**Background**

A mine survey contractor maps stopes, raises and old workings that people may not enter and satellite positioning does not reach. It needs a small battery quadcopter with guarded propellers, a dome LiDAR and a camera steadied about three axes. Its own workshop assembles and repairs the aircraft with hand tools, often underground.

**Goals**

- Hover for 0.14 h (8.4 minutes) with a fifth of the charge left.
- Full thrust of 48 N, at least twice the flying weight.
- Build the map on board. Manual control and motor stop must work even if the mapping computer fails.
- Point the camera from straight down to 25° above level and 25° to either side, and hold it level while the aircraft rolls 30°.
- Light a wall 5 m ahead to at least 40 lux.
- Change the battery without tools, a propeller with its guard in place, and a motor without opening the body.

**Constraints**

- At most 600 x 600 mm in plan, 350 mm high and 2.6 kg ready to fly.
- The guards take 60 N from the side without lasting damage, and 50 N from above without touching a turning blade.
- Dripping water and rock dust, IP44. Air up to 30 °C, also when standing on the ground with the power on.
- Carry the contractor's LiDAR: base 65 x 65 mm, 60 mm high, dome 48 mm across, four M3 threads on 36 x 48 mm, 265 g, 12 V, 6.5 W.
- 60 aircraft a year. Aim for a making cost of €6,000 each without the LiDAR, and no more than €5,000 for all tooling.

## Design

**1. What hovering costs**

I set a mass budget of 2,060 g. The pieces add up to more: airframe 1,537, battery 505, rotors 164, scanner 38 and gimbal 92 make about 2,340 g, so I size for that. Each rotor then lifts 5.7 N.

- Ideal power with a 210 mm propeller is 5.7^1.5 / √(2 x 1.2 x 0.0346) = 47 W, or 190 W for four.
- At half overall efficiency, plus about 40 W of electronics, hover takes 420 W.
- Four 5 Ah lithium-polymer cells hold 74 Wh. 0.8 x 74 / 420 = 0.14 h.

**2. Propellers that leave the guards stiff**

Filling the 600 mm limit would allow 247 mm propellers and save 15% of the ideal power. The guard radius would grow from 130 to 149 mm, and the same rib would bend (149/130)³ = 1.5 times as far. By estimate the 210 mm propeller just reaches the flight time, so I keep it. Motors stand 260 mm apart, and the guards measure 525 mm across.

**3. Cages, not ducts**

A duct 45 mm high with a 1.6 mm wall at the guard's radius weighs about 59 g, and protects nothing from above. Five ribs and a 5 x 6 mm band weigh about 55 g and cover the top as well.

- The ribs' inner faces stand 18 mm outside the blade tips.
- The crown is only 3.5 mm above the propeller hub, so it must not sag. It stands on the rotor's spindle through a 684 bearing. The price is that a knock from above loads the motor's bearings.
- Neighbouring bands are screwed together. Each cage is open toward the body, and the propeller leaves there. The cap unscrews from the crown, the spindle comes out through the 11 mm bore, and the propeller lifts off two dowels 2.5 mm proud.

**4. A tall, narrow body between the discs**

At propeller height a 90 mm wide body would come within about 3 mm of the rear blade tips. At 72 mm wide, 10 mm remain. So I stack upward: battery low, arms and flight electronics in the middle, computer above, LiDAR on top. The LiDAR leans 14° forward, so its scan reaches lower ahead.

**5. Arms that carry knocks**

Thrust is mild: 12 N x 136 mm on the root's 722 mm³ gives 2.3 MPa. The side knock decides: 60 N x 98 mm on 395 mm³ gives 15 MPa, against some 45 MPa for PA12.

Each root is clamped between a 3 mm milled aluminium core and a 2 mm deck by two M3 screws. Aluminium tubes 0.1 mm shorter than the root carry the squeeze. A plug inside the arm lets the motor come off at its pod.

**6. Torque at rotors and gimbal**

| Axis | Needs | Has |
|---|---|---|
| Rotor, hover | 0.07 N m | 0.10 rated |
| Rotor, 12 N | 0.07 x 12 / 5.7 = 0.147 N m | 0.15 peak at 20 A |
| Gimbal yaw, leaning 30° | 70 g x 16 mm x sin 30° = 5.5 N mm | 20 rated |
| Gimbal roll | pitch motor off centre, 11 g x 21.5 mm = 2.3 N mm | 10 rated |
| Gimbal pitch | about 1.7 N mm, estimated | 10 rated |

All drives are direct, with their own bearings. The gimbal hangs on four silicone dampers, each with a pin against dropping. The yaw arm's back is round about the yaw axis. With its cover it stays 4.3 mm from the body, before the dampers give; a flat back would leave 1.6 mm.

**7. Heat out, water out**

One fan draws air through meshes in the tail and shoulders, over the computer's heat sink and then the lamp's, and out by the front panel. The body stays above outside pressure, so its lower gaps blow outward. Foam strips and O-rings seal the upper joints, and screws alone hold those opened for service.

The 5 W headlamp is clamped to its heat sink through an aluminium housing. The camera module sits on two posts of its aluminium lens ring, which sheds its heat.

**8. Supply and leads**

- The speed controller limits each motor to 20 A, so the aircraft draws at most 4 x 20 + 4.5 = 85 A. The cells give 125 A and the XT90 plug 90 A.
- The receiver is wired to the flight controller, so sticks and motor stop need no computer.
- The outlets behind the computer's carrier differ in series or poles, so 12 V cannot reach the 5 V radio.
- Gimbal leads run through the motors' 5.5 mm hollow shafts.

**9. One mould, no more**

Nineteen different pieces are PA12. At 60 aircraft a year, nineteen moulds would break the tooling limit, so they are laser-sintered. That allows hollow arms and built-in latches, and asks for play at every fit. The rib is the exception: 20 per aircraft make 1,200 a year. I keep it in one plane, so a simple two-plate mould makes it in glass-filled nylon.

**Making**

- Sintered PA12: shells, battery case and lid, arms, legs, guard collars, crowns, bands and stays, lamp clips, gimbal links, camera body.
- Moulded PA6-GF30: guard ribs.
- Milled 6061: core frame, top cap.
- Turned aluminium: adapters, spindles, crown caps, side caps, LiDAR guard ring, lamp housing and bezel, lens ring, cup and pin of the pitch bearing.
- Laser-cut 5052 sheet: deck, LiDAR plate, damping plate, hatch.
- Sawn 6063 profile: both heat sinks.
- Bent stainless wire: LiDAR hoops.
- Cut rubber and polycarbonate sheet: belly pad, lamp window.
- FR4 circuit boards: power, flight and gimbal boards.
- Bought: motors, propellers, LiDAR, camera, computer, speed controller, fan, radio, cells, plugs, bearings, screws.

**Assembly**

1. Fit the belly sensors to the battery bay; bolt waist and core on it.
2. Set in the speed controller, screw on its battery socket, add the flight controller and close the front panel.
3. Fit motors to arms, slide the arms in and clamp them under the deck.
4. Build the camera, then the gimbal round its yaw arm; button it in and pin it.
5. Add gimbal board, power board, computer and heat sink.
6. Fit lamp, LiDAR, cap and fan to the upper shell; screw it down from below, then fit the hatch.
7. Fit cages, legs and position lamps; join the bands.
8. Insert propellers, spindles and crown caps, then the battery.

**Check against the brief**

- Hover 0.14 h: to be tested; the estimate has less than 1% to spare. If it falls short, the pack needs larger cells.
- Thrust: to be tested. 48 N is 2.1 times the weight, but by estimate leaves only 2% of motor torque to spare. If the thrust falls short, it needs a stronger motor.
- Map on board: a computer is fitted; mapping to be tested.
- Control without the computer: met.
- Camera: 90° down, 30° up and 30° aside for 25° asked, 35° roll for 30°. Met.
- Light: 750 lm x 0.7 / 0.38 sr / 25 m² = 55 lux; to be tested.
- Battery without tools: no screws, and two latches at about 7 N each; the XT90's pull on their lips has still to be measured. If fingers slip off, the lips must be deeper.
- Propeller with its guard in place: met.
- Motor without opening the body: met, though its leg and cage come off.
- Hand tools: the screws allow repairs, but deck, hatch and LiDAR hoops, pressed or welded, must come ready-made.
- Size: 525 x 525 x 313 mm, within 600 x 600 x 350 mm. Met.
- Mass: about 2.34 of 2.6 kg. Met, but 13% over my budget.
- Guards: estimates are 74 N from the side and 60 N from above; to be tested before the mould is cut, as a deeper rib would change it.
- IP44: to be tested.
- 30 °C air: to be tested. The camera module is tightest, at an estimated 79 °C on the ground of 85 °C allowed. If it exceeds that limit, the lens ring needs more surface.
- LiDAR: 65 mm base in a 66 mm room, screws on 36 x 48 mm. Met.
- 60 a year: the processes suit it.
- Cost and tooling: not costed. Sintered shells and a single flat mould serve them. Before release, the aircraft without its LiDAR must be priced against €6,000, and the mould with any dies for the heat sinks against €5,000.

Trade-off I accept: changing a whole arm means taking off the upper shell and boards. Still open: the three gimbal motor plugs are alike and told apart by place, so they need marks or different poles.

design.py (build123d, millimetres) builds the pieces and their assembly, and ends with product, the parts list, where each made piece names the folder of its shop programs. Its other words: bodies: what moves as one, the first standing still; joins: how the copies of a body hold; joints: a tree, each at 0 in the pose drawn; after: joints that move first; holds_by: the pair that keeps a setting, or hand, or load; cables: drawn only; order: each copy with the way it comes from, and how far; show: about six seconds of the product at work; comes_out: pulls right out; limbs: a latch, tab or flap that bends as part of its piece; yearly: how many are made in a year; spec: the ratings, loads, sizes and flows of such a product; drives: what moves each axis; tools: tool points with their payload; balances: it walks, flies, swims or balances. Part 1 of 4:

FILE: design.py
"""Caged quadcopter that maps mine workings: dome LiDAR, three-axis camera gimbal, 4S battery. The nose points to -y."""

import math
from functools import cache

from build123d import *


# ---------------------------------------------------------------- sizes
WALL = 1.6  # sintered shells
PLAY = 0.25  # a side, between sintered pieces
CLEAR = {1.6: 1.9, 2: 2.4, 2.2: 2.6, 2.5: 2.9, 3: 3.4, 4: 4.5}  # clearance holes
PILOT = 1.7  # for 2.2 tapping screws

# Arms, pods and legs
MOTOR_PITCH = 260
ARM_R = MOTOR_PITCH / math.sqrt(2)
ARM_ANGLES = (-45, -135, 135, 45)  # front left, front right, rear right, rear left
ARM_W, ARM_Z0, ARM_Z1, ARM_WALL = 18, 134, 158, 1.4
ARM_Z = (ARM_Z0 + ARM_Z1) / 2
TENON_R0, TENON_R1 = 26.5, 62
ARM_GASKET, ARM_GASKET_ROOM = 1.5, 1  # foam strip between the arm's shoulder and the waist
ARM_SCREW_R = (31, 41)
ARM_ROWS = (  # radius, half width at the crease, half width at the flats, underside, top
    (TENON_R1, 11.2, 10.6, 132, 160), (86, 9, 6, 134.5, 158), (156, 9, 6, 134.5, 158), (163, 10, 7, 132.5, 158.5), (172, 13, 10, 128.5, 160))
POD_D, POD_Z0, POD_Z1, POD_NECK_D = 41, 125, 170, 33
POD_FLOOR, SEAT_T = 3.5, 4
TENON_BORE, CLAMPED_R = (13.6, 18), 48  # lets the leads and their plug pass
LEAD_FOAM_T = 4  # shuts that bore against splashes
LIMITER_D, LIMITER_NIP, SMALL_WASHER_T = 5, 0.1, 0.5  # aluminium tubes take the squeeze of the arm and motor screws
MOTOR_PLUG, MOTOR_PLUG_R, MOTOR_POLE_PITCH = (22, 5.4, 13.4), 139, 3.5  # a mated MR30 pair, on edge in the arm
KEY_R, KEY_W, KEY_H = 12.5, 5, 1.8  # clocks the cage on the pod
NAV_HOLE = (17, 2.9, 129)  # along, beside and over the lamp's rib
LEG_TOP_D, LEG_FOOT_D, LEG_WALL, SPIGOT_D = 28, 18, 1.6, 16
FOOT_H, FLUTE_TOP, FLUTES = 2, 105, 8
SPIGOT_TOP, SPIGOT_ROOF = POD_Z0 - 0.6, 5
NUT_FLATS, NUT_TURN, WASHER_T = 7, 15, 0.8  # M4 lock nut and washer of the leg
LEG_BORE = LEG_FOOT_D - 2 * LEG_WALL

# Cages: five like ribs, bonded into collar, crown and band
COLLAR_D, COLLAR_Z, SOCKET_Z, SOCKET_R = 34, 115, 120.5, 9.6
CROWN_D, CROWN_Z0, CROWN_Z, CROWN_Z1 = 21, 202.5, 205.5, 208.6
CROWN_CAP_D, CROWN_CAP_BRIM, CROWN_CAP_Z = 20, 1.6, 200.6
CROWN_THREAD_D, CROWN_THREAD_PITCH, CROWN_RELIEF_D = 12, 1, 10.6
CROWN_BEARING, CROWN_SHOULDER_D = (4, 9, 4), 7.6  # bearing 684, by which the crown stands on the rotor
RIB_ANGLES = (-90, -45, 0, 45, 90)
RIB_W, RIB_H, RIB_R, BOND = 4.2, 5.6, 126, 0.1
RIB_PATH = ((SOCKET_R, SOCKET_Z), (21, SOCKET_Z), (46, 126), (RIB_R, 153), (RIB_R, 196), (56, CROWN_Z), (CROWN_D / 2, CROWN_Z))  # radius, height
RIB_BENDS = (20, 120, 13, 16, 200)
TONGUE_R, TONGUE_W, TONGUE_H, LEDGE_H = 7.2, 2.8, 4, 2
BAND_R, BAND_T, BAND_Z, BAND_H = MOTOR_PITCH / 2, 5, 166, 6
BAND_END, LAP_START = 127, 123  # degrees from the arm's line
EYE_R, EYE_D = BAND_R / math.cos(math.radians(135 - BAND_END)), 8
NAV_R = 74  # middle of the position lamp on its rib
NAV_LED_Z, NAV_LED_X = -5.8, 10.5
NAV_PLUG_X, NAV_PLUG = NAV_LED_X - 1, (5, 2.5, 8)  # on the LED's legs
NAV_KEY, NAV_MOUTH_X = (1, 1.6), 5  # rib under the plug, and where its channel opens
STAY_Z, STAY_W, STAY_H, STAY_END = 138, 3.2, 3.6, 75
(KNEE_R, KNEE_Z), (HEEL_R, HEEL_Z) = RIB_PATH[2:4]
RIB_SLOPE = math.atan2(HEEL_Z - KNEE_Z, HEEL_R - KNEE_R)
NAV_Z = KNEE_Z + (NAV_R - KNEE_R) * math.tan(RIB_SLOPE)

# Rotors: 2808 outrunner with four M3 on 16 x 19 and two 684 bearings
MOTOR_Z, MOTOR_D, MOTOR_H = 153, 34, 22
MOTOR_PATTERN = (16, 19)
MOTOR_BEARING_Z = (1, 13.5)
TEETH, MAGNETS, SPOKES = 12, 14, 8
ADAPTER_Z = MOTOR_Z + MOTOR_H
ADAPTER_D, ADAPTER_H, ADAPTER_SCREW_R = 23, 8, 9
PILOT_D, PILOT_DEPTH = 12, 2.4
ADAPTER_RELIEF_D, ADAPTER_RELIEF_R, ADAPTER_RELIEF_DEPTH = 4, 8.7, 6  # lightening from below
PROP_SEAT_D, PROP_SEAT_H = 13.6, 11
SPINDLE_D, SPINDLE_PITCH, SPINDLE_L, SPINDLE_PLAIN = 5, 0.8, 13.5, 4.5  # M5 propeller seat
SPINDLE_FLANGE_D, SPINDLE_FLANGE_H, SPINDLE_FLATS, SPINDLE_HEX_TOP, SPINDLE_COLLAR_D = 10, 1.6, 6, 7, 5.4
DRIVE_PIN_R, DRIVE_PIN_D, DRIVE_PIN_DEPTH = 4.7, 2, 3.5
PROP_Z = ADAPTER_Z + PROP_SEAT_H
PROP_D, HUB_D, HUB_H, HUB_FLOOR = 210, 17, 13, 6
SPINDLE_Z = PROP_Z + HUB_FLOOR
BLADE_ROWS = (  # radius, chord, thickness, blade angle, height over the seat
    (7, 11, 4, 62, 7), (15, 17, 3, 40, 7), (28, 24, 2.4, 28, 6.8), (48, 23, 1.9, 19, 5.4), (72, 18, 1.5, 13, 3), (94, 12, 1.1, 10, 0.4), (PROP_D / 2, 5, 0.8, 9, -1))

# Core frame, deck and flight stack
CORE_Z0, CORE_Z1, CORE_BOSS_Z, CORE_BOSS_D = 131, ARM_Z0, 129.2, 6
CORE_HALF, CORE_TIP_R, CORE_TIP_W = 32.5, 48.5, 13
CORE_WINDOW, CORNER_R = 34, 3.5
CHEEK_T, CHEEK_TOP, CHEEK_PLAY = 3, 144, 0.15
CHEEK_RUNS = ((1, 27, 47.5), (-1, 26.5, 32.5))  # side of the arm, from, to
STACK_PITCH = 30.5  # flight stack, M3 on 30.5 x 30.5
BAY_SCREWS = ((28.5, 0), (0, 28), (-28.5, 0), (0, -28))
PCB = 1.6
SPACER_H, GROMMET_LIP = 5, 1.4
ESC_W, ESC_Z = 40, CORE_Z1 + SPACER_H
FC_W, FC_HOLE, FC_Z = 38, 4, ESC_Z + PCB + SPACER_H + GROMMET_LIP
LEAD_OFFSET, NAV_LEAD_Z = 4.8, ARM_Z1 - 6  # cables in the arm's root
MOTOR_LEAD_D, MOTOR_PADS = 2.3, (6.3, 3.8, 1.3)  # 18 AWG, and their pads beside the arm's line
MOTOR_LEAD_Z = [ESC_Z + PCB + 0.4 + 2.5 * k for k in range(3)]
DECK_Z, DECK_T, DECK_HALF, DECK_Y0, DECK_Y1 = ARM_Z1, 2, 32.4, -43.5, 56
CLINCH_D, CLINCH_H, PILLAR_H = 4.2, 8, 20
BOARD_Z = DECK_Z + CLINCH_H
POWER_Y, POWER_PITCH = 20, (56, 60)
POWER_OUTLINE = ((32, -34), (32, -25.5), (27.5, -25.5), (27.5, -1), (32, -1), (32, 34.5), (22.5, 34.5), (22.5, 42.5), (6.5, 42.5), (6.5, 29))  # half, notched for the leads from below
DRIVER_W, DRIVER_L, DRIVER_Y = 43, 41, -36.5
DRIVER_HOLES = ((15, -2), (-15, -2), (15, 16.5), (-15, 16.5))

# Sockets of the boards (JST GH and SH, XT30)
SOCKET_H, SIDE_SOCKET_H, INLET_H = 4.3, 1.5, 2.6
POWER_SOCKETS = {  # all on top; those of the upper shell and the hatch stand behind the carrier
    "computer": (-13.5, -9.5), "gimbal": (-2.3, -9.5), "hub": (-24, 12.8), "headlamp": (18.3, 58.6), "switch": (11, 58.6), "radio": (-11, 58.6), "lidar": (-18.6, 58.6)}
NAV_SOCKETS = ((24, -2.4), (-24, -2.4), (-24, 3.7), (24, 3.7))
INLET_Y, INLET_PITCH, RECEIVER_SOCKET = 49, 5, -5.5
HUB_SOCKET = (15, 5, 135)  # radius, aside and angle, on the flight controller
DRIVER_SOCKETS = {"power": (-5, -19.5), "control": (5.5, -19.5), "gyro": (18, -46.9)}
MOTOR_SOCKET_X = {"yaw": 10.2, "roll": 0, "pitch": -10.2}
CARRIER_SOCKET_X = {"power": -20, "camera": -10, "usb": 0, "gimbal": 10, "lidar": 20}

# Mapping computer: 70 x 45 module in a 260-pin SO-DIMM socket, fan 40 x 40 x 15 with holes at 32
CARRIER_W, CARRIER_L, CARRIER_Y, CARRIER_Z = 64, 80, 14, BOARD_Z + PCB + PILLAR_H
MODULE_W, MODULE_L, MODULE_Y, MODULE_Z, MODULE_T, CHIP_H = 45, 70, 16, CARRIER_Z + PCB + 4, 1.2, 2
MODULE_X, MODULE_SCREWS, MODULE_SOCKET = 2, ((19.5, 31.5), (19.5, -31.5)), (8, 73)
PAD_T = 0.8  # squeezed from 1
SINK_Z = MODULE_Z + MODULE_T + CHIP_H + PAD_T
SINK_W, SINK_L, SINK_BASE, SINK_H, SINK_PITCH = 62, 44, 1.8, 16, (56, 34)
FIN_T, FIN_PITCH, FINS = 1, 3, 14
FAN_W, FAN_H, FAN_PITCH, FAN_BORE, FAN_SINK, FAN_GAP = 40, 15, 32, 37, 4, 0.8
FAN_TOP = SINK_Z + SINK_H + FAN_GAP + FAN_H
DUCT_T, DUCT_HALF, DUCT_Z, DUCT_HOLE, DUCT_HOLE_Y = 1.2, 23, 217, 9, 46  # intake chamber over the fan
INTAKE_S, INTAKE_SLOTS, INTAKE_PITCH, INTAKE_SLOT, INTAKE_MESH = 64.2, 7, 5.4, (40, 4), (46, 40)  # in the tail

# Battery bay and its front panel
BAY_W, BAY_D, BAY_Z0, BAY_Z1, BAY_SEAM_Z = 90, 66, 5, 129, 97
FRONT_Y, REAR_Y = -BAY_D / 2, BAY_D / 2
PANEL_W, PANEL_BACK = 84, FRONT_Y + WALL
VENT_Z, VENT_ANGLE, VENT_PITCH, VENT_W = 58, -48, 6.8, 3
VENT_LENGTHS = (27, 32, 34, 34, 32, 27)
CATCH_X, CATCH_Z, CATCH_H = 39.4, 20, 5
CATCH_T, CATCH_L, CATCH_BARB, CATCH_NOSE, CATCH_PLAY = 1.6, 15, 1.3, 2, 0.3
PANEL_SCREWS = ((34, 122), (-34, 122))
FLOW_AT, RANGER_AT, SENSOR_PITCH, SENSOR_SINK = (-17, -18), (17, -18), 22, 2.4
BELLY = BAY_Z0 + SENSOR_SINK + WALL
BELLY_PAD, BELLY_PAD_T, BELLY_WINDOW = (82, 59), 3, (71, 48)
# Battery pack
PACK_W, PACK_Y0, PACK_Z0, PACK_Z1, PACK_WALL = 76, -8, 26, 122, 1.2
CELL_W, CELL_H, CELL_T, CELLS = 72, 78, 9.3, 4
SWELL_PAD, PACK_LEAD_IN = 4, 1  # with the gap at the lid, the cells may swell by 12%
CELL_Y, CELL_Z, PACK_Y1 = REAR_Y - PACK_WALL, PACK_Z0 + PACK_WALL, REAR_Y + SWELL_PAD
LATCH_X, LATCH_T, LATCH_Z, LATCH_H = 39.2, 2.4, 113, 12  # about 7 N on each tab free the pack
LATCH_GAP, LATCH_BACKING, LATCH_GRIP, LATCH_LIP = 2.8, 3, 12, 1.6
LATCH_ROOT, LATCH_BARB, LATCH_PLAY = REAR_Y - 20, 1.4, 0.5
PLUG_Z, PLUG_PITCH, PLUG_W, PLUG_H, PLUG_POLES, BULKHEAD_Y = 113, 31, 21, 10.2, 11, -13  # XT90

# Waist: half outlines (x, y) by height
WAIST_Z1, CHIN_Z, WAIST_FLOOR = 175, 159, 2
WAIST_HALF, WAIST_FRONT = 36, -46
TUB_ROWS = {BAY_Z1: ((WAIST_HALF, WAIST_FRONT), (WAIST_HALF, 42), (32, 46)), CHIN_Z: ((WAIST_HALF, WAIST_FRONT), (WAIST_HALF, 62), (32, 66))}
CHIN_ROWS = {
    CHIN_Z: ((22, -75), (30, -58), *TUB_ROWS[CHIN_Z]),
    171: ((23, -76), (37, -61), (37, WAIST_FRONT), (37, 67), (33, 71)),
    WAIST_Z1: ((20, -63), (36.4, -60.4), (36.4, WAIST_FRONT), (36.4, 66), (33, 69.4))}
TUB_ROOM = {
    CORE_Z0: ((34.4, -44.4), (34.4, 42.3), (31.3, 45.4)), CHIN_Z + 2: ((34.4, -44.4), (34.4, 61), (31.3, 64.5))}
CHIN_ROOM = {
    CHIN_Z + 2: ((21, -73.4), (29.3, -57.6), *TUB_ROOM[CHIN_Z + 2]),
    169.6: ((22, -74), (34, -60.4), (34.8, -44.4), (34.8, 65), (32, 68.4)),
    173: ((18, -58), (32.8, -57.5), (32.8, -44.4), (32.8, 64), (31, 66.4)),
    WAIST_Z1: ((18, -57.6), (32.8, -57.2), (32.8, -44.4), (32.8, 63.6), (31, 66))}
HEAD_SCREWS = ((26.5, -53), (-26.5, -53), (28, 62), (-28, 62))
HEAD_SCREW_Z = 171
STRIP, STRIP_ROOM = 1.5, 1  # foam strip in the seams that open for service, squeezed by a third
RIM_STRIP_INSET, RIM_STRIP_R = 0.4, (2, 5)  # from the upper shell's sides and tail; corners at nose and tail
LIP_T, LIP_L, LIP_H = 1.3, 90, 2.5
CHIN_HOLE, GROMMET_BORE = 9, 4.2  # the gimbal's plugs pass the hole before its split grommet goes in
CHIN_DIMPLES = ((9, 167), (-9, 167))
RECEIVER_AT = (-13, 22)  # on the tub's sloping back

# Upper shell; v runs up the sloping seam and w stands square to it
HEAD_W, NOSE_Y, NOSE_Z, TAIL_Y = 72, -60, 226.5, 69
SLOPE, TAIL_LEAN = 14, 12
SEAM_PLANE = Plane((0, NOSE_Y, NOSE_Z), (1, 0, 0), (0, -math.sin(math.radians(SLOPE)), math.cos(math.radians(SLOPE))))
TAIL_PLANE = Plane((0, TAIL_Y, WAIST_Z1), (-1, 0, 0), (0, math.cos(math.radians(TAIL_LEAN)), math.sin(math.radians(TAIL_LEAN))))
UP_SEAM, UP_TAIL = Plane(SEAM_PLANE.origin, (1, 0, 0), -SEAM_PLANE.y_dir), Plane(TAIL_PLANE.origin, (1, 0, 0), TAIL_PLANE.y_dir)
HOOD_V = 81.8
HOOD_PROFILE = ((HOOD_V, 0), (HOOD_V, 26.5), (92, 26.5), (95.5, 15.5), (130, 1))  # v, w
HOOD_SECTION = ((HEAD_W / 2, -90), (HEAD_W / 2, 3), (33, 8), (30.3, 26.5))  # x, w
BUTTON_AT, BUTTON_X = (88.5, 6.5), 35.5
PORT_Z, PORT_W, PORT_H = 181.5, 23, 9.5
TETHER_X, TETHER_D, PORT_DEPTH, PORT_TRAVEL = 8.6, 2.2, 4, 6  # tail that keeps the cover captive
HATCH_S, HATCH_W, HATCH_H, HATCH_T, HATCH_PITCH = 24, 58, 38, 1.5, (51, 22)
HATCH_OPENING = ((19.5, -14), (19.5, 14))  # half outline
GASKET, GASKET_ROOM = 2, 1.35  # foam strip, squeezed by a third
RADIO_PITCH, RADIO_POST, RADIO_T, RADIO_SHIELD = (28, 18), 6, 1.2, 21
ANTENNA_AT = (20, 224)

# Top cap, LiDAR and its guard, in the seam's frame
PLATE_T, PLATE_W, CAP_V0, CAP_V1 = 2, 71.6, 1.2, 81.5
CAP_W, CAP_TOP_W, CAP_TOP, CAP_SETBACK, CAP_CORNER, CAP_EDGE = 71, 69, 27, 6, 4, 3.5
CAP_ROOF, CAP_ROOM_W, CAP_ROOM_R = 2, 66, 5.5
CAP_RELIEF, CAP_RELIEF_V, CAP_RELIEF_TOP = (46, 20), 16, 12  # lightens the front wall
CAP_NOTCH_W, CAP_NOTCH_TOP = 42, 23  # the LiDAR's plug and its cooling air pass into the hood
CAP_SCREWS = ((28, 6.2), (-28, 6.2), (28, 78.5), (-28, 78.5))
CAP_THREAD = 5.8
SEAT_STRIP_X, SEAT_STRIP_V, SEAT_STRIP_R = 31.8, 2.4, 3.8  # foam strip under the plate, outside the cap's screws
HOOD_STRIP_X, HOOD_STRIP_TOP, HOOD_NOTCH_TOP = 28, 24.5, 22  # it runs on over the hood's notch, behind the cap
SEAT_RIB_W, SEAT_RIB_T = 5, 2.2  # the seat is thicker under its groove
MESH_T, MESH_L, MESH_H, MESH_FLAP = 0.3, 52, 20, 7  # behind the slots
SLOTS, SLOT_V, SLOT_PITCH, SLOT_W, SLOT_FLOOR_X, SLOT_END = 8, 20.5, 6.5, 4, 28, 7
LIDAR_V, DOME_D, LIDAR_H = 42.5, 48, 60
LIDAR_BASE = (65, 65, 19)
LIDAR_PLUG_D, LIDAR_PLUG_Z, LIDAR_PLUG_Y = 14, 10, 48.5  # angled M12 plug at its back
LIDAR_PITCH = (36, 48)  # four M3
DOME_FOOT, DOME_CENTRE = 31, LIDAR_H - DOME_D / 2
RING_D, RING_BORE, RING_H, RING_R = 61, 48.6, 7, 27.6
SEAL_CORD, GLAND_D, GLAND_W = 1.5, 50.3, 2  # O-ring 48 x 1.5, squeezed 23%
RING_SCREW_ANGLE, RING_THREAD = 25, 4.5
HOOP_WIRE, HOOP_SEAT, HOOP_LEGS = 3, 5, (19.4, 16.4)

# Headlamp; its own z points forward from the nose
LAMP_Z, LAMP_D, LAMP_BARREL_D, LAMP_LIP = 207, 36, 25, 4.5
LAMP_BODY_D, LAMP_BACK, LAMP_FLOOR, LAMP_BORE = 24, -8, -6, 19
LAMP_THREAD_D, LAMP_THREAD_PITCH, LAMP_THREAD_L = 20, 1, 7.5
RELIEF_D, RELIEF_W = 18.6, 1.5
LED_BOARD_D, LAMP_SCREW_R, LAMP_LEAD_R, LAMP_LEAD_D = 16, 6.4, 6.6, 5
LAMP_SEAL_CORD, LAMP_SEAL_ROOM, LAMP_GLAND_D = 2.5, 2, 30.6  # O-ring 24 x 2.5 under the flange, squeezed 20%
LAMP_Y = NOSE_Y - PLAY  # the flange rides on the O-ring, so that the housing's back seats on its heat sink
LAMP_SINK_W, LAMP_SINK_L, LAMP_SINK_BASE, LAMP_SINK_H, LAMP_SINK_LEAD_D = 32, 26, 3.5, 15, 2.1
LAMP_SLEEVE, LAMP_SLEEVE_PROUD = (2, 1.7), 1  # keeps the lamp's two cores off the sink's edges
LAMP_FINS, LAMP_FIN_PITCH = 10, LAMP_SCREW_R / 2  # screws and leads come out between the fins
LAMP_NEST, LAMP_NEST_LEAD_IN = 2, 0.5  # recess that locates the sink
OPTIC_D, OPTIC_H = 15.2, 9.4
BEZEL_D, BEZEL_H, BEZEL_BORE, BEZEL_SHANK, LAMP_WINDOW_D, LAMP_WINDOW_T = 22, 2.4, 15.5, 6.5, 17, 1.5

# Gimbal; the roll and pitch axes meet in the camera
CAMERA_Y, CAMERA_Z, YAW_Y = -78, 90, -62
CAMERA_D, CAMERA_NOSE, LENS_RING_L, CAMERA_HUB_X, CAMERA_HUB_D = 35, 17, 5, 17, 22
LENS_D, LENS_BORE, LENS_SPIGOT, LENS_SEAT = 20, 16, 1.7, 2.5
SENSOR_Y, SENSOR_T, SENSOR_SCREWS = 3.8, 1.2, ((7.5, 7.5), (-7.5, -7.5))
LENS_POST_D, LENS_POST_THREAD = 4.4, 5.5  # posts on the lens ring carry the camera module, on thermal paste, and lead its heat out
LENS_POST_END = LENS_RING_L - CAMERA_NOSE - SENSOR_Y
LENS_FLAT, LENS_FLAT_W = 14.5, 13  # clocks ring and module in the camera body
YAW_MOTOR, TILT_MOTOR = (24, 12), (20, 9)  # diameter, height
STATOR_SCREW_R, ROTOR_SCREW_R, HOLLOW_SHAFT, FLANGE_T = 7, 5, 5.5, 1.8
YOKE_DUCT, YOKE_SLIT, ARM_BACK, ARM_COVER_T = 4.2, 1.8, 5.5, 1.2  # cable ways
YAW_Z, ROLL_Y = 124, -53  # rotor faces
YAW_TOP, ROLL_BACK, PITCH_END = YAW_Z + YAW_MOTOR[1], ROLL_Y + TILT_MOTOR[1], CAMERA_HUB_X + TILT_MOTOR[1]
YAW_BACK_R = ROLL_BACK + ARM_BACK - YAW_Y  # the yaw arm's back is round about its axis, so that it keeps its distance from the front panel
YOKE_X, YOKE_T, YOKE_H, YOKE_FRONT = 18, 6, 18, -58
SIDE_D, SIDE_BASE_D, SIDE_X, SIDE_RECESS_D = 24, 27, 30.2, 20.4
SIDE_CAP_D, SIDE_CAP_H, SIDE_CAP_SPIGOT, SIDE_DISH_D, SIDE_DISH = 22, 1.5, 0.7, 16, 0.7
YOKE_SCREWS = ((-55.5, 5), (-55.5, -5))
IDLER_D, IDLER_BODY_D, IDLER_SEAT, IDLER_THREAD = 8, 10, 5, 6  # bearing 688
CUP_D, CUP_L, CUP_SEAT_D, CUP_BORE = 18, 5.8, 16, 14  # holds its outer ring
MOUNT_W, MOUNT_Z0, MOUNT_Z1, MOUNT_PITCH = 28, 126, 148, (21, 12)
DAMPING_W, DAMPING_L, DAMPING_T, DAMPER_PITCH, DAMPER_NECK = 46, 27, 1.5, (36, 15), 4
DAMPER_Z = MOUNT_Z1 + DAMPING_T
DAMPER_BORE, DAMPER_HEAD = 2.4, 1.5
DROP_PIN_D, DROP_HEAD_D, DROP_HEAD_T, DROP_SLACK = 2.2, 6, 1.2, 2  # a headed pin through each damper
DROP_PIN_Z, DROP_RING_Z = MOUNT_Z1 - DAMPER_HEAD - DROP_SLACK, CHIN_Z + WAIST_FLOOR + DAMPER_HEAD


# ---------------------------------------------------------------- patterns
def polar(radius, angle):
    return radius * math.cos(math.radians(angle)), radius * math.sin(math.radians(angle))


def bolt_circle(radius, count=4, start=45, x=0, y=0):
    return [(x + u, y + v) for u, v in (polar(radius, start + 360 * k / count) for k in range(count))]


def corners(width, length, x=0, y=0):
    return [(x + a * width / 2, y + b * length / 2) for a, b in ((1, 1), (-1, 1), (-1, -1), (1, -1))]


def both_sides(half):
    """A closed outline from its half at +x."""
    return [*half, *((-x, y) for x, y in reversed(half))]


def on_arm(radius, aside=0, angle=45):
    (x, y), (u, v) = polar(radius, angle), polar(aside, angle + 90)
    return x + u, y + v


def on_seam(v, w, x=0):
    return tuple(SEAM_PLANE.from_local_coords((x, v, w)))


ARM_SCREWS = [polar(r, a) for a in ARM_ANGLES for r in ARM_SCREW_R]
STACK_SCREWS = bolt_circle(STACK_PITCH / math.sqrt(2), start=0)
MOTOR_SCREWS = [polar(MOTOR_PATTERN[k % 2] / 2, 45 + 90 * k) for k in range(4)]
ADAPTER_SCREWS = bolt_circle(ADAPTER_SCREW_R)
ADAPTER_RELIEFS = bolt_circle(ADAPTER_RELIEF_R, start=0)
DRIVE_PINS = bolt_circle(DRIVE_PIN_R, 2, 90)
POWER_POSTS = corners(*POWER_PITCH, y=POWER_Y)
DRIVER_POSTS = [(x, DRIVER_Y + y) for x, y in DRIVER_HOLES]
SINK_POSTS = corners(*SINK_PITCH, y=MODULE_Y)
FAN_SCREWS = corners(FAN_PITCH, FAN_PITCH)
MODULE_POSTS = [(MODULE_X + x, MODULE_Y + y) for x, y in MODULE_SCREWS]
LIDAR_SCREWS = corners(*LIDAR_PITCH, y=LIDAR_V)
RING_SCREWS = corners(*(2 * c for c in polar(RING_R, 90 - RING_SCREW_ANGLE)))
HOOP_FEET = bolt_circle(RING_R)
LAMP_SCREWS = bolt_circle(LAMP_SCREW_R, 2, 0)
HATCH_SCREWS = corners(*HATCH_PITCH, y=HATCH_S)
RADIO_SCREWS = corners(*RADIO_PITCH)
STATOR_SCREWS, ROTOR_SCREWS = bolt_circle(STATOR_SCREW_R), bolt_circle(ROTOR_SCREW_R)
MOUNT_SCREWS, DAMPERS = corners(*MOUNT_PITCH), corners(*DAMPER_PITCH)
PLUG_SCREWS = bolt_circle(PLUG_PITCH / 2, 2, 0)
SENSOR_FEET = bolt_circle(SENSOR_PITCH / 2, 2, 0)
RIB_PLANES = [Plane.YZ.rotated((0, 0, angle)) for angle in RIB_ANGLES]
ORIGIN = ((0, 0),)

# ---------------------------------------------------------------- features: a sketch across an axis, extruded or revolved
ADD, CUT, KEEP = Mode.ADD, Mode.SUBTRACT, Mode.INTERSECT


def across(axis, station):
    """The sketch plane at a station of "x" (y, z), "y" (x, z), "z" (x, y) or a plane's normal."""
    if isinstance(axis, Plane):
        return axis.offset(station)
    return {"x": Plane.YZ.offset(station), "y": Plane.XZ.offset(-station), "z": Plane.XY.offset(station)}[axis]


def pull(sketch, axis, start, end, mode=ADD):
    way = across(axis, 1).origin - across(axis, 0).origin
    extrude(sketch, abs(end - start), dir=way * math.copysign(1, end - start), mode=mode)


def outline(points, plane=Plane.XY, r=0, inset=0):
    """A closed outline; r rounds its corners, all alike or one by one."""
    with BuildSketch(plane) as sketch:
        with BuildLine():
            FilletPolyline(*points, radius=r, close=True) if r else Polyline(*points, close=True)
        make_face()
        if inset:
            offset(amount=-inset)
    return sketch.sketch


def prism(points, start, end, axis="z", r=0, inset=0, mode=ADD):
    pull(outline(points, across(axis, start), r, inset), axis, start, end, mode)


def boss(d, start, end, at=ORIGIN, axis="z", mode=ADD):
    with BuildSketch(across(axis, start)) as sketch, Locations(*at):
        Circle(d / 2)
    pull(sketch.sketch, axis, start, end, mode)


def hole(d, start, end, at=ORIGIN, axis="z"):
    boss(d, start, end, at, axis, CUT)


def pad(width, length, start, end, at=ORIGIN, axis="z", r=0, turn=0, mode=ADD):
    with BuildSketch(across(axis, start)) as sketch, Locations(*at):
        if 2 * r >= min(width, length):
            SlotOverall(max(width, length), min(width, length), rotation=turn + 90 * (length > width))
        elif r:
            RectangleRounded(width, length, r, rotation=turn)
        else:
            Rectangle(width, length, rotation=turn)
    pull(sketch.sketch, axis, start, end, mode)


def pocket(width, length, start, end, at=ORIGIN, axis="z", r=0, turn=0):
    pad(width, length, start, end, at, axis, r, turn, CUT)


def block(xs, ys, zs, mode=ADD):
    pad(abs(xs[1] - xs[0]), abs(ys[1] - ys[0]), *zs, [(sum(xs) / 2, sum(ys) / 2)], mode=mode)


def foam_loop(points, start, end, axis="z", r=0):
    """A sealing strip laid inside a closed outline."""
    plane = across(axis, start)
    pull(outline(points, plane, r) - outline(points, plane, r, STRIP), axis, start, end)


def spun(profile, about=Plane.XY, r=0, mode=ADD):
    """Revolves a profile of (radius, height) about a plane's normal."""
    revolve(outline(profile, Plane(about.origin, about.x_dir, -about.y_dir), r), Axis(about.origin, about.z_dir), mode=mode)


def hexagon(flats, start, end, mode=ADD):
    prism(bolt_circle(flats / math.sqrt(3), 6, 0), start, end, mode=mode)


def lofted(rows, mode=ADD):
    loft([outline(both_sides(half), Plane.XY.offset(z)) for z, half in rows.items()], ruled=True, mode=mode)


def shifted(points, u=0, v=0):
    return [(a + u, b + v) for a, b in points]


# ---------------------------------------------------------------- arms, cages and legs
def arm_section(row, inset=0):
    radius, crease, flat, low, high = row
    half = ((flat - inset, low + inset), (crease - inset, ARM_Z + 1), (flat - inset, high - inset))
    return outline(both_sides(half), Plane.YZ.offset(radius), (1.8 - inset, 0, 1.8 - inset) * 2)


@cache
def make_arm():
    """Hollow arm along +x, with its tenon and the motor pod."""
    pod, axis = Plane.XY.shift_origin((ARM_R, 0, 0)), [(ARM_R, 0)]
    outer, inner, floor, tenon = POD_D / 2, POD_D / 2 - WALL, POD_Z0 + POD_FLOOR, [(0, ARM_Z)]
    motor_screws, screws = shifted(MOTOR_SCREWS, ARM_R), [(r, 0) for r in ARM_SCREW_R]
    with BuildPart() as arm:
        loft([arm_section(row) for row in ARM_ROWS], ruled=True)
        pad(ARM_W, ARM_Z1 - ARM_Z0, TENON_R0, TENON_R1, tenon, "x", r=1.5)
        chamfer(arm.faces().sort_by(Axis.X)[0].edges(), 0.4)
        spun([(0, POD_Z0), (POD_NECK_D / 2, POD_Z0), (POD_NECK_D / 2, POD_Z0 + 2), (outer, POD_Z0 + 2), (outer, POD_Z1 - 3), (outer - 1.4, POD_Z1), (0, POD_Z1)],
             pod, (0, 0, 0, 2, 5, 0, 0))
        loft([arm_section((TENON_R1 + 2, *ARM_ROWS[0][1:]), ARM_WALL + 0.3), *(arm_section(row, ARM_WALL) for row in ARM_ROWS[1:])], ruled=True, mode=CUT)
        pocket(ARM_W - 2 * ARM_WALL, ARM_Z1 - ARM_Z0 - 2 * ARM_WALL, CLAMPED_R, TENON_R1 + 3, tenon, "x", r=1)
        pocket(*TENON_BORE, TENON_R0, CLAMPED_R, tenon, "x", r=1.5)
        spun([(0, floor), (inner - 2, floor), (inner, floor + 2), (inner, POD_Z1 - 4), (inner - 1, POD_Z1 - 1), (inner - 1, POD_Z1), (0, POD_Z1)], pod, mode=CUT)
        boss(POD_D - WALL, MOTOR_Z - SEAT_T, MOTOR_Z, axis)  # motor seat
        hole(9, MOTOR_Z - SEAT_T, MOTOR_Z, axis)
        hole(LIMITER_D + 2 * BOND, MOTOR_Z - SEAT_T, MOTOR_Z, motor_screws)
        pocket(11, MOTOR_PLUG[2] + 1, MOTOR_Z - SEAT_T, MOTOR_Z, [(ARM_R - 17, 0)], r=2)  # the motor's plug is drawn up through here
        for angle in (-90, 0, 90):  # the motor's cooling air leaves under it
            pocket(5, 13, MOTOR_Z - SEAT_T, MOTOR_Z, shifted([polar(14.5, angle)], ARM_R), r=2.5, turn=angle)
        for angle in (-120, -80, 80, 120):
            pocket(2, 9, POD_Z0 + 2, floor + 2, shifted([polar(17.6, angle)], ARM_R), r=1, turn=angle)
        boss(12, POD_Z0, floor + 4, axis)  # holds the leg's lock nut
        prism(bolt_circle((NUT_FLATS + 2 * BOND) / math.sqrt(3), 6, NUT_TURN, ARM_R), floor, floor + 4, mode=CUT)
        spun([(0, floor + 3), (NUT_FLATS / 2, floor + 3), (NUT_FLATS / 2 + 1, floor + 4), (0, floor + 4)], pod, mode=CUT)  # leads the nut in
        hole(CLEAR[4], POD_Z0, floor, axis)
        hole(7.2, POD_Z0, floor + 4, motor_screws)
        block((ARM_R + KEY_R - PLAY, ARM_R + POD_NECK_D / 2), (-KEY_W / 2 - PLAY, KEY_W / 2 + PLAY), (POD_Z0, POD_Z0 + KEY_H + 0.2), CUT)
        for side in (1, -1):  # lead of the position lamp
            x, y = on_arm(NAV_HOLE[0], side * NAV_HOLE[1], side * 45)
            hole(2.4, -3, 6, axis=Plane((ARM_R + x, y, NAV_HOLE[2]), z_dir=(*polar(1, side * 45), -1)))
        hole(LIMITER_D + 2 * BOND, ARM_Z0, ARM_Z1, screws)
    return arm.part


@cache
def make_guard_rib():
    under = BAND_Z - BAND_H / 2
    with BuildPart() as rib:
        with BuildLine(Plane.XZ) as path:
            FilletPolyline(*RIB_PATH, radius=RIB_BENDS)
        with BuildSketch(Plane.YZ.offset(SOCKET_R)), Locations((0, SOCKET_Z)):
            SlotOverall(RIB_H, RIB_W, rotation=90)
        sweep(path=path.wire())
        pad(TONGUE_W, TONGUE_H, TONGUE_R, CROWN_D / 2, [(0, CROWN_Z)], "x", r=0.4)
        ends = rib.faces().filter_by(Axis.X).sort_by(Axis.X)
        chamfer(ends[0].edges() + ends[1].edges(), 0.3)
        pad(3, LEDGE_H, RIB_R + 1, BAND_R + 0.6, [(0, under - LEDGE_H / 2)], "x", r=0.6)  # seats the band
    return rib.part


@cache
def make_guard_collar():
    """Clamped between leg and pod, and clocked by its key."""
    bore = SPIGOT_D / 2 + PLAY
    with BuildPart() as collar:
        spun([(0, COLLAR_Z), (COLLAR_D / 2 - 1.5, COLLAR_Z), (COLLAR_D / 2, COLLAR_Z + 2.5), (COLLAR_D / 2, POD_Z0), (0, POD_Z0)], r=(0, 0, 2, 0.5, 0))
        spun([(0, COLLAR_Z), (bore + 0.5, COLLAR_Z), (bore, COLLAR_Z + 0.5), (bore, POD_Z0), (0, POD_Z0)], mode=CUT)
        for plane in RIB_PLANES:
            pocket(RIB_W + 2 * BOND, RIB_H + 2 * BOND, SOCKET_R, COLLAR_D, [(0, SOCKET_Z)], plane, r=RIB_W)
        hole(5, COLLAR_Z + 2, POD_Z0, [polar(KEY_R, angle) for angle in (135, 180, 225)])  # lightening
        block((KEY_R, POD_NECK_D / 2 - 0.5), (-KEY_W / 2, KEY_W / 2), (POD_Z0, POD_Z0 + KEY_H))
    return collar.part


@cache
def make_guard_crown():
    """A ring that takes the five ribs; the propeller's spindle passes through it once the cap is out."""
    rim, bore = CROWN_D / 2, (CROWN_THREAD_D - CROWN_THREAD_PITCH) / 2  # sintered at the core size, and tapped
    with BuildPart() as crown:
        spun([(bore, CROWN_Z0), (rim, CROWN_Z0), (rim, CROWN_Z1), (bore, CROWN_Z1)], r=(0, 0.8, 0.4, 0))
        for plane in RIB_PLANES:
            pocket(TONGUE_W + 2 * BOND, TONGUE_H + 2 * BOND, TONGUE_R - BOND, rim, [(0, CROWN_Z)], plane, r=0.4)
    return crown.part


def crown_cap_profile():
    """Outside and bore, from the mouth."""
    (_, outer, width), thread, brim, seat = CROWN_BEARING, CROWN_THREAD_D / 2, CROWN_CAP_D / 2, CROWN_Z1 - CROWN_CAP_Z
    fit, shoulder = outer / 2 - 0.006, CROWN_SHOULDER_D / 2
    return ([(thread - 0.6, 0), (thread, 0.6), (thread, seat), (brim - 0.3, seat), (brim, seat + 0.3), (brim, seat + CROWN_CAP_BRIM)],
            [(fit + 0.3, 0), (fit, 0.3), (fit, width), (shoulder, width), (shoulder, width + 4)])


@cache
def make_crown_cap():
    """Screwed in by its knurled brim; its bearing, in a seat 9 N7, carries the crown on the spindle."""
    outside, bore = crown_cap_profile()
    seat, top = outside[2][1], outside[-1][1]
    with BuildPart() as cap:
        spun([*outside, (0, top), (0, bore[-1][1]), *reversed(bore)])
        spun([(CROWN_RELIEF_D / 2, seat - RELIEF_W), (CROWN_CAP_D / 2, seat - RELIEF_W), (CROWN_CAP_D / 2, seat), (CROWN_RELIEF_D / 2, seat)], mode=CUT)
    return cap.part


@cache
def make_guard_stay():
    """Bonded on the lamp's rib, it butts on the pod; x runs outward."""
    along_rib = Plane((NAV_R, 0, NAV_Z), (0, 1, 0), (math.cos(RIB_SLOPE), 0, math.sin(RIB_SLOPE)))
    with BuildPart() as stay:
        pad(STAY_W, STAY_H, POD_D / 2 + BOND, STAY_END, [(0, STAY_Z)], "x", r=1.2)
        pocket(RIB_W + 2 * BOND, 2 * RIB_H + 2 * BOND, -15, 5, [(0, -RIB_H / 2)], along_rib, r=RIB_W)
    return stay.part


@cache
def make_guard_band():
    """It laps over its neighbour at one end and under at the other."""
    low, high = BAND_Z - BAND_H / 2, BAND_Z + BAND_H / 2
    with BuildPart() as band:
        with BuildSketch(Plane.XZ.rotated((0, 0, -BAND_END))), Locations((BAND_R, BAND_Z)):
            RectangleRounded(BAND_T, BAND_H, 1.4)
        revolve(axis=Axis.Z, revolution_arc=2 * BAND_END)
        for side, cut_away, left in ((1, (low, BAND_Z), (BAND_Z, high)), (-1, (BAND_Z, high), (low, BAND_Z))):  # half laps
            eye = [polar(EYE_R, side * BAND_END)]
            prism([polar(r, side * a) for r, a in ((BAND_R - 8, LAP_START), (BAND_R + 8, LAP_START), (BAND_R + 8, 135), (BAND_R - 8, 135))], *cut_away, mode=CUT)
            boss(EYE_D, *left, eye)
            hole(CLEAR[3], low, high, eye)
        for angle in RIB_ANGLES:  # saddles for the ribs
            pad(4.6, RIB_W + 3, low, high, [polar(BAND_R - 2.2, angle)], r=0.4, turn=angle)
            pocket(2 * RIB_H + 2 * BOND, RIB_W + 2 * BOND, low, high, [polar(RIB_R - RIB_H / 2, angle)], r=RIB_W, turn=angle)
    return band.part

@cache
def make_leg():
    """One screw, reached through the foot, draws it to the pod and clamps the cage's collar."""
    foot, top, spigot = LEG_FOOT_D / 2, LEG_TOP_D / 2, SPIGOT_D / 2
    taper = math.atan((top - foot) / (COLLAR_Z - FOOT_H))
    radius = lambda z: foot + (z - FOOT_H) * math.tan(taper)
    with BuildPart() as leg:
        spun([(LEG_BORE / 2, FOOT_H), (foot, FOOT_H), (radius(FLUTE_TOP), FLUTE_TOP), (radius(FLUTE_TOP) - 0.4, FLUTE_TOP + 0.4), (radius(FLUTE_TOP + 0.8), FLUTE_TOP + 0.8),
              (top, COLLAR_Z), (spigot, COLLAR_Z), (spigot, SPIGOT_TOP - 0.6), (spigot - 0.6, SPIGOT_TOP), (0, SPIGOT_TOP), (0, SPIGOT_TOP - SPIGOT_ROOF),
              (spigot - LEG_WALL, SPIGOT_TOP - SPIGOT_ROOF), (spigot - LEG_WALL, COLLAR_Z - 3.5), (radius(COLLAR_Z - 8) - LEG_WALL, COLLAR_Z - 8), (LEG_BORE / 2 + 0.3, FOOT_H + 8), (LEG_BORE / 2, FOOT_H + 7)])
        length = FLUTE_TOP - FOOT_H - 1.5
        for k in range(FLUTES):
            angle = 360 * (k + 0.5) / FLUTES
            flank = Plane((*polar(foot, angle), FOOT_H), (*polar(1, angle + 90), 0), (*polar(math.cos(taper), angle), -math.sin(taper)))
            prism(both_sides(((1.4, 3), (2.3, length))), -0.7, 1, flank, r=(1.3, 2, 2, 1.3), mode=CUT)
        hole(CLEAR[4], SPIGOT_TOP - SPIGOT_ROOF, SPIGOT_TOP)
    return leg.part


@cache
def make_lamp_clip():
    """Bonded under a diagonal rib, it holds its position lamp; x runs outward along the rib."""
    width, top, bottom = RIB_W + 3.8, 2.2, NAV_LED_Z - 3.3
    with BuildPart() as clip:
        prism([(-16, top), (-16, -4.2), (-8, bottom), (15, bottom), (15, top)], -width / 2, width / 2, "y", r=(1, 3, 8, 1.5, 1))
        pad(width, 30, -16, 15, [(0, bottom + 15)], "x", r=2.5, mode=KEEP)
        pocket(RIB_W + 2 * BOND, 2 * RIB_H + 2 * BOND, -16, 15, [(0, RIB_H / 2)], "x", r=RIB_W)
        hole(3.1, NAV_PLUG_X, 15, [(0, NAV_LED_Z)], "x")  # 3 mm LED
        hole(4, NAV_LED_X, 15, [(0, NAV_LED_Z)], "x")
        pocket(NAV_PLUG[0] + 2 * PLAY, NAV_PLUG[1] + 2 * PLAY, -16, NAV_PLUG_X, [(0, NAV_LED_Z)], "x")  # the plug lies in an open channel, and its rib in a keyway
        block((-16, NAV_MOUTH_X), (-NAV_PLUG[0] / 2 - PLAY, NAV_PLUG[0] / 2 + PLAY), (bottom, NAV_LED_Z), CUT)
        block((NAV_MOUTH_X, NAV_PLUG_X), (-NAV_KEY[0] / 2 - PLAY, NAV_KEY[0] / 2 + PLAY), (bottom, NAV_LED_Z), CUT)
    return clip.part


def adapter_profile():
    """The outside from the seat down, and the pilot bore from its mouth up."""
    rim, seat, pilot = ADAPTER_D / 2, PROP_SEAT_D / 2, PILOT_D / 2
    outside = [(seat, PROP_SEAT_H), (seat, ADAPTER_H), (rim - 0.4, ADAPTER_H), (rim, ADAPTER_H - 0.4), (rim, 0.4), (rim - 0.4, 0)]
    return outside, [(pilot + 0.4, 0), (pilot, 0.4), (pilot, PILOT_DEPTH)]


def spindle_profile():
    """The thread's side and the journal's side, each from its tip to the flange's rim."""
    shank, flange, collar, blank = SPINDLE_D / 2, SPINDLE_FLANGE_D / 2, SPINDLE_COLLAR_D / 2, SPINDLE_FLATS / math.sqrt(3)
    journal, seat = CROWN_BEARING[0] / 2 - 0.005, CROWN_CAP_Z - SPINDLE_Z
    tip = seat + CROWN_BEARING[2] + 0.5
    return ([(shank - 0.6, -SPINDLE_L), (shank, 0.6 - SPINDLE_L), (shank, 0), (flange, 0)],
            [(journal - 0.5, tip), (journal, tip - 0.5), (journal, seat), (collar, seat), (collar, SPINDLE_HEX_TOP), (blank, SPINDLE_HEX_TOP), (blank, SPINDLE_FLANGE_H), (flange, SPINDLE_FLANGE_H)])


@cache
def make_prop_spindle():
    """Clamps the propeller and carries the crown. With cap and spindle out, the propeller lifts off its pins and leaves by the cage's open side."""
    thread, journal = spindle_profile()
    with BuildPart() as spindle:
        spun([(0, -SPINDLE_L), *thread, journal[-1], (SPINDLE_COLLAR_D / 2, SPINDLE_FLANGE_H), *journal[3::-1], (0, journal[0][1])])
        hexagon(SPINDLE_FLATS, SPINDLE_FLANGE_H, SPINDLE_HEX_TOP)
    return spindle.part


@cache
def make_prop_adapter():
    outside, bore = adapter_profile()
    with BuildPart() as adapter:
        spun([(0, PROP_SEAT_H), *outside, *bore, (0, PILOT_DEPTH)])
        hole(SPINDLE_D, PILOT_DEPTH, PROP_SEAT_H)
        hole(CLEAR[2], 0, ADAPTER_H, ADAPTER_SCREWS)
        hole(ADAPTER_RELIEF_D, 0, ADAPTER_RELIEF_DEPTH, ADAPTER_RELIEFS)
        hole(DRIVE_PIN_D, PROP_SEAT_H - DRIVE_PIN_DEPTH, PROP_SEAT_H, DRIVE_PINS)
    return adapter.part


# ---------------------------------------------------------------- core frame and deck
def cheek_places():
    """Length, middle and direction of the eight cheeks that hold the arms' tenons."""
    aside = ARM_W / 2 + CHEEK_PLAY + CHEEK_T / 2
    for sx, sy in corners(2, 2):
        for side, start, end in CHEEK_RUNS:
            x, y = on_arm((start + end) / 2, side * aside)
            yield end - start, (sx * x, sy * y), 45 * sx * sy


def core_outline():
    tip = on_arm(CORE_TIP_R, CORE_TIP_W)
    quarter = [(CORE_HALF, CORE_TIP_R * math.sqrt(2) - CORE_HALF), tip, (CORE_HALF - CORE_TIP_W * math.sqrt(2), CORE_HALF)]
    return outline(both_sides([*((x, -y) for x, y in reversed(quarter)), *quarter]), r=(6, 2, 2, 2, 2, 6) * 2)


@cache
def make_core_frame():
    with BuildPart() as core:
        pull(Pos(0, 0, CORE_Z0) * core_outline(), "z", CORE_Z0, CORE_Z1)
        for length, middle, angle in cheek_places():
            pad(length, CHEEK_T, CORE_Z1, CHEEK_TOP, [middle], r=CHEEK_T / 2, turn=angle)
        boss(CORE_BOSS_D, CORE_BOSS_Z, CORE_Z0, ARM_SCREWS + STACK_SCREWS)
        pocket(CORE_WINDOW, CORE_WINDOW, CORE_Z0, CORE_Z1, r=CORNER_R)
        hole(3, CORE_BOSS_Z, CORE_Z1, ARM_SCREWS + STACK_SCREWS)
        hole(CLEAR[3], CORE_Z0, CORE_Z1, BAY_SCREWS)
    return core.part


@cache
def make_deck():
    """Clamps the four tenons and carries the boards."""
    with BuildPart() as deck:
        prism(both_sides(((22, DECK_Y0), (DECK_HALF, DECK_Y0 + 10), (DECK_HALF, DECK_Y1))), 0, DECK_T, r=4)
        prism(both_sides(((9, -36), (9, -14), (18, -14), (18, -4), (26, -4), (26, 15), (15, 19), (15, 32), (22, 38), (22, 50))), 0, DECK_T, r=2, mode=CUT)
        hole(CLEAR[3], 0, DECK_T, ARM_SCREWS)
        hole(CLINCH_D, 0, DECK_T, POWER_POSTS + DRIVER_POSTS)
    return deck.part


# ---------------------------------------------------------------- fuselage
@cache
def make_waist():
    """Tub round the core, with sleeves for the arms and the chin that the gimbal hangs from."""
    tenon, height = [(0, ARM_Z)], ARM_Z1 - ARM_Z0
    arms = [Plane.YZ.rotated((0, 0, angle)) for angle in ARM_ANGLES]
    with BuildPart() as room:
        lofted(TUB_ROOM)
        lofted(CHIN_ROOM)
        hole(8.6, CORE_Z0, WAIST_Z1, HEAD_SCREWS)  # closed wells round the screws of the upper shell
    with BuildPart() as waist:
        lofted(TUB_ROWS)
        lofted(CHIN_ROWS)
        for plane in arms:
            pad(ARM_W + 4.2, height + 4, 36, TENON_R1 - ARM_GASKET_ROOM, tenon, plane, r=2)
        add(room.part, mode=CUT)
        for plane in arms:
            pocket(ARM_W + 2 * PLAY, height + 2 * PLAY, 30, TENON_R1, tenon, plane, r=1.5)
            pocket(ARM_W + 2 * (ARM_GASKET + BOND), height + 2 * (ARM_GASKET + BOND), TENON_R1 - ARM_GASKET_ROOM, TENON_R1, tenon, plane, r=2)
        add(make_waist_gasket(), mode=CUT)  # its groove
        pad(LIP_T, LIP_L, WAIST_Z1, WAIST_Z1 + LIP_H, bolt_circle(HEAD_W / 2 - RIM_STRIP_INSET - STRIP - LIP_T / 2, 2, 0), r=LIP_T / 2)  # lips that locate the upper shell
        hole(5.6, CHIN_Z - 15, HEAD_SCREW_Z, HEAD_SCREWS)
        hole(CLEAR[2.5], HEAD_SCREW_Z, WAIST_Z1, HEAD_SCREWS)
        pocket(CORE_WINDOW, CORE_WINDOW, BAY_Z1, CORE_Z0, r=CORNER_R)  # air and cables
        hole(CORE_BOSS_D + 2 * PLAY, BAY_Z1, CORE_Z0, ARM_SCREWS)
        for x, y in STACK_SCREWS:
            pocket(CORE_BOSS_D + 5, CORE_BOSS_D + 2 * PLAY, BAY_Z1, CORE_Z0, [(0.9 * x, 0.9 * y)], r=CORE_BOSS_D, turn=90 * (abs(y) > 1))
        hole(CLEAR[3], BAY_Z1, CORE_Z0, BAY_SCREWS)
        hole(DAMPER_NECK, CHIN_Z, CHIN_Z + WAIST_FLOOR, shifted(DAMPERS, v=YAW_Y))
        hole(CHIN_HOLE, CHIN_Z, CHIN_Z + WAIST_FLOOR, [(0, YAW_Y)])
        hole(3.4, -77, -75.1, CHIN_DIMPLES, "y")
    return waist.part


def head_body(inset=0):
    """The upper shell's outside, or with an inset its room."""
    profile = [(NOSE_Y, WAIST_Z1 - 10), (NOSE_Y, NOSE_Z), *(on_seam(v, w)[1:] for v, w in HOOD_PROFILE), (TAIL_Y + 10, WAIST_Z1 - 10)]
    with BuildPart() as body:
        prism(profile, -HEAD_W, HEAD_W, "x", r=(0, 0, 0, 0, 3.5, 3, 0, 0), inset=inset)
        prism(both_sides(HOOD_SECTION), -140, 30, UP_SEAM, r=(0, 3, 4, 2.5, 2.5, 4, 3, 0), inset=inset, mode=KEEP)
        prism(both_sides(((HEAD_W / 2, -160), (HEAD_W / 2, 0))), -40, 140, UP_TAIL, r=5, inset=inset, mode=KEEP)
        block((-HEAD_W, HEAD_W), (NOSE_Y - 1, TAIL_Y + 20), (WAIST_Z1 - 20, WAIST_Z1), CUT)
    return body.part


def duct_body(inset=0):
    """Chamber between the intakes and the fan, which hangs under its floor; its outside, or with an inset its room."""
    front, step, tail, top = MODULE_Y - DUCT_HALF, MODULE_Y + FAN_W / 2 + 2, TAIL_Y + 20, NOSE_Z + 80
    with BuildPart() as body:
        prism([(front, FAN_TOP), (step, FAN_TOP), (step, DUCT_Z), (tail, DUCT_Z), (tail, top), (front, top)], inset - DUCT_HALF, DUCT_HALF - inset, "x", inset=inset)
        if inset:
            add(head_body(WALL), mode=KEEP)
    return body.part


@cache
def make_upper_shell():
    """The fan draws outside air through the meshes of tail and shoulders, and blows it over the heat sinks of computer and lamp, down the body and out by the front panel."""
    fan, fan_screws = [(0, MODULE_Y)], shifted(FAN_SCREWS, v=MODULE_Y)
    intake = [(0, INTAKE_S + (k - (INTAKE_SLOTS - 1) / 2) * INTAKE_PITCH) for k in range(INTAKE_SLOTS)]
    lamp, port, inside = [(0, LAMP_Z)], [(0, PORT_Z)], NOSE_Y + WALL
    hatch, opening = [(0, HATCH_S)], shifted(both_sides(HATCH_OPENING), v=HATCH_S)
    rib_x, rib_v = SEAT_STRIP_X + (SEAT_RIB_W - STRIP) / 2, SEAT_STRIP_V - (SEAT_RIB_W - STRIP) / 2
    rib = ((rib_x, rib_v), (rib_x, HOOD_V + WALL), (rib_x - SEAT_RIB_W, HOOD_V + WALL), (rib_x - SEAT_RIB_W, rib_v + SEAT_RIB_W))
    gland, collar = LAMP_Y + LAMP_SEAL_ROOM, LAMP_Y - LAMP_BACK
    nest = lambda depth, grown: outline(corners(LAMP_SINK_W + 2 * grown, LAMP_SINK_L + 2 * grown, y=LAMP_Z), across("y", collar + depth))
    button = Plane(on_seam(*BUTTON_AT), SEAM_PLANE.y_dir, (1, 0, 0))
    with BuildPart() as room:
        add(head_body(WALL))
        add(duct_body(), mode=CUT)
    with BuildPart() as shell:
        add(head_body())
        chamfer(shell.edges().filter_by(Axis.Z).group_by(Axis.Y)[0], 0.8)
        add(room.part, mode=CUT)
        add(duct_body(DUCT_T), mode=CUT)
        boss(7, FAN_TOP, FAN_TOP + 6.5, fan_screws)  # seat of the fan
        hole(FAN_BORE, FAN_TOP, FAN_TOP + DUCT_T, fan)
        hole(4, FAN_TOP, FAN_TOP + 6, fan_screws)
        hole(DUCT_HOLE, DUCT_Z, DUCT_Z + DUCT_T, [(0, DUCT_HOLE_Y)])  # grommet of the LiDAR's cables
        pocket(CAP_NOTCH_W, HOOD_NOTCH_TOP - PLATE_T, -HOOD_V - WALL, -HOOD_V, [(0, (HOOD_NOTCH_TOP + PLATE_T) / 2)], UP_SEAM, r=2)
        prism(both_sides(rib), -SEAT_RIB_T, -STRIP_ROOM / 2, SEAM_PLANE)  # backs the gasket's groove
        pocket(52, 40, -WALL, 0, [(0, 32)], SEAM_PLANE, r=4)  # under the LiDAR plate
        hole(6.4, -WALL, 0, LIDAR_SCREWS[:2], SEAM_PLANE)
        boss(6.6, -3, -1, CAP_SCREWS, SEAM_PLANE)
        hole(CLEAR[2.5], -3, 0, CAP_SCREWS, SEAM_PLANE)
        boss(LAMP_BODY_D + 3.6, inside - 1, collar, lamp, "y")  # open collar, clamped between the headlamp's flange and its heat sink
        boss(LAMP_GLAND_D + 2 * WALL, inside - 1, gland + WALL, lamp, "y")
        pull(nest(-WALL, PLAY + WALL), "y", -WALL, LAMP_NEST)
        loft([nest(0, PLAY), nest(LAMP_NEST - LAMP_NEST_LEAD_IN, PLAY), nest(LAMP_NEST, PLAY + LAMP_NEST_LEAD_IN)], ruled=True, mode=CUT)
        hole(LAMP_BODY_D + 0.4, NOSE_Y, collar, lamp, "y")
        hole(LAMP_GLAND_D, NOSE_Y, gland, lamp, "y")
        pad(PORT_W + 3, PORT_H + 2.5, inside - 1, NOSE_Y + PORT_DEPTH, port, "y", r=2)
        pocket(PORT_W, PORT_H, NOSE_Y, NOSE_Y + 1.5, port, "y", r=1.5)
        pocket(12, 6, NOSE_Y, NOSE_Y + PORT_DEPTH, port, "y", r=1.5)
        hole(TETHER_D + 0.2, NOSE_Y, NOSE_Y + PORT_DEPTH, [(TETHER_X, PORT_Z)], "y")
        pad(13, 8, 30, 33.5, axis=button, r=2)
        pocket(10, 5, 28, BUTTON_X + 1, axis=button, r=1.5)
        for x, y in HEAD_SCREWS:  # inserts for the waist's screws
            side = math.copysign(1, x)
            pad(HEAD_W / 2 - abs(x) + 2.6, 7.4, WAIST_Z1, WAIST_Z1 + 7, [(x + side * (HEAD_W / 2 - abs(x) - 4.8) / 2, y)], r=2.5)
        pad(HATCH_W + 4, HATCH_H + 4, -HATCH_T - GASKET_ROOM - WALL, -1, hatch, TAIL_PLANE, r=6)  # service hatch
        hole(3.5, WAIST_Z1, WAIST_Z1 + 7, HEAD_SCREWS)
        pocket(HATCH_W + 2 * PLAY, HATCH_H + 2 * PLAY, -HATCH_T, 1, hatch, TAIL_PLANE, r=4)
        prism(opening, -6, 0, TAIL_PLANE, r=3, mode=CUT)
        boss(6.4, -HATCH_T - 5, -HATCH_T, HATCH_SCREWS, TAIL_PLANE)
        hole(3, -HATCH_T - 5, 0, HATCH_SCREWS, TAIL_PLANE)
        prism(opening, -HATCH_T - GASKET_ROOM, 0, TAIL_PLANE, r=3, inset=-GASKET - 0.1, mode=CUT)  # the gasket runs inside the screws
        pocket(*INTAKE_SLOT, -WALL, 0, intake, TAIL_PLANE, r=INTAKE_SLOT[1])
        add(Location(SEAM_PLANE) * make_lidar_gasket(), mode=CUT)  # its groove
    return shell.part


@cache
def make_service_hatch():
    """Aluminium plate in the rotors' wash: it carries the radio and sheds its heat."""
    with BuildPart() as hatch:
        pad(HATCH_W, HATCH_H, 0, HATCH_T, r=4)
        hole(CLEAR[2], 0, HATCH_T, corners(*HATCH_PITCH))
        hole(CLINCH_D, 0, HATCH_T, RADIO_SCREWS)
    return hatch.part
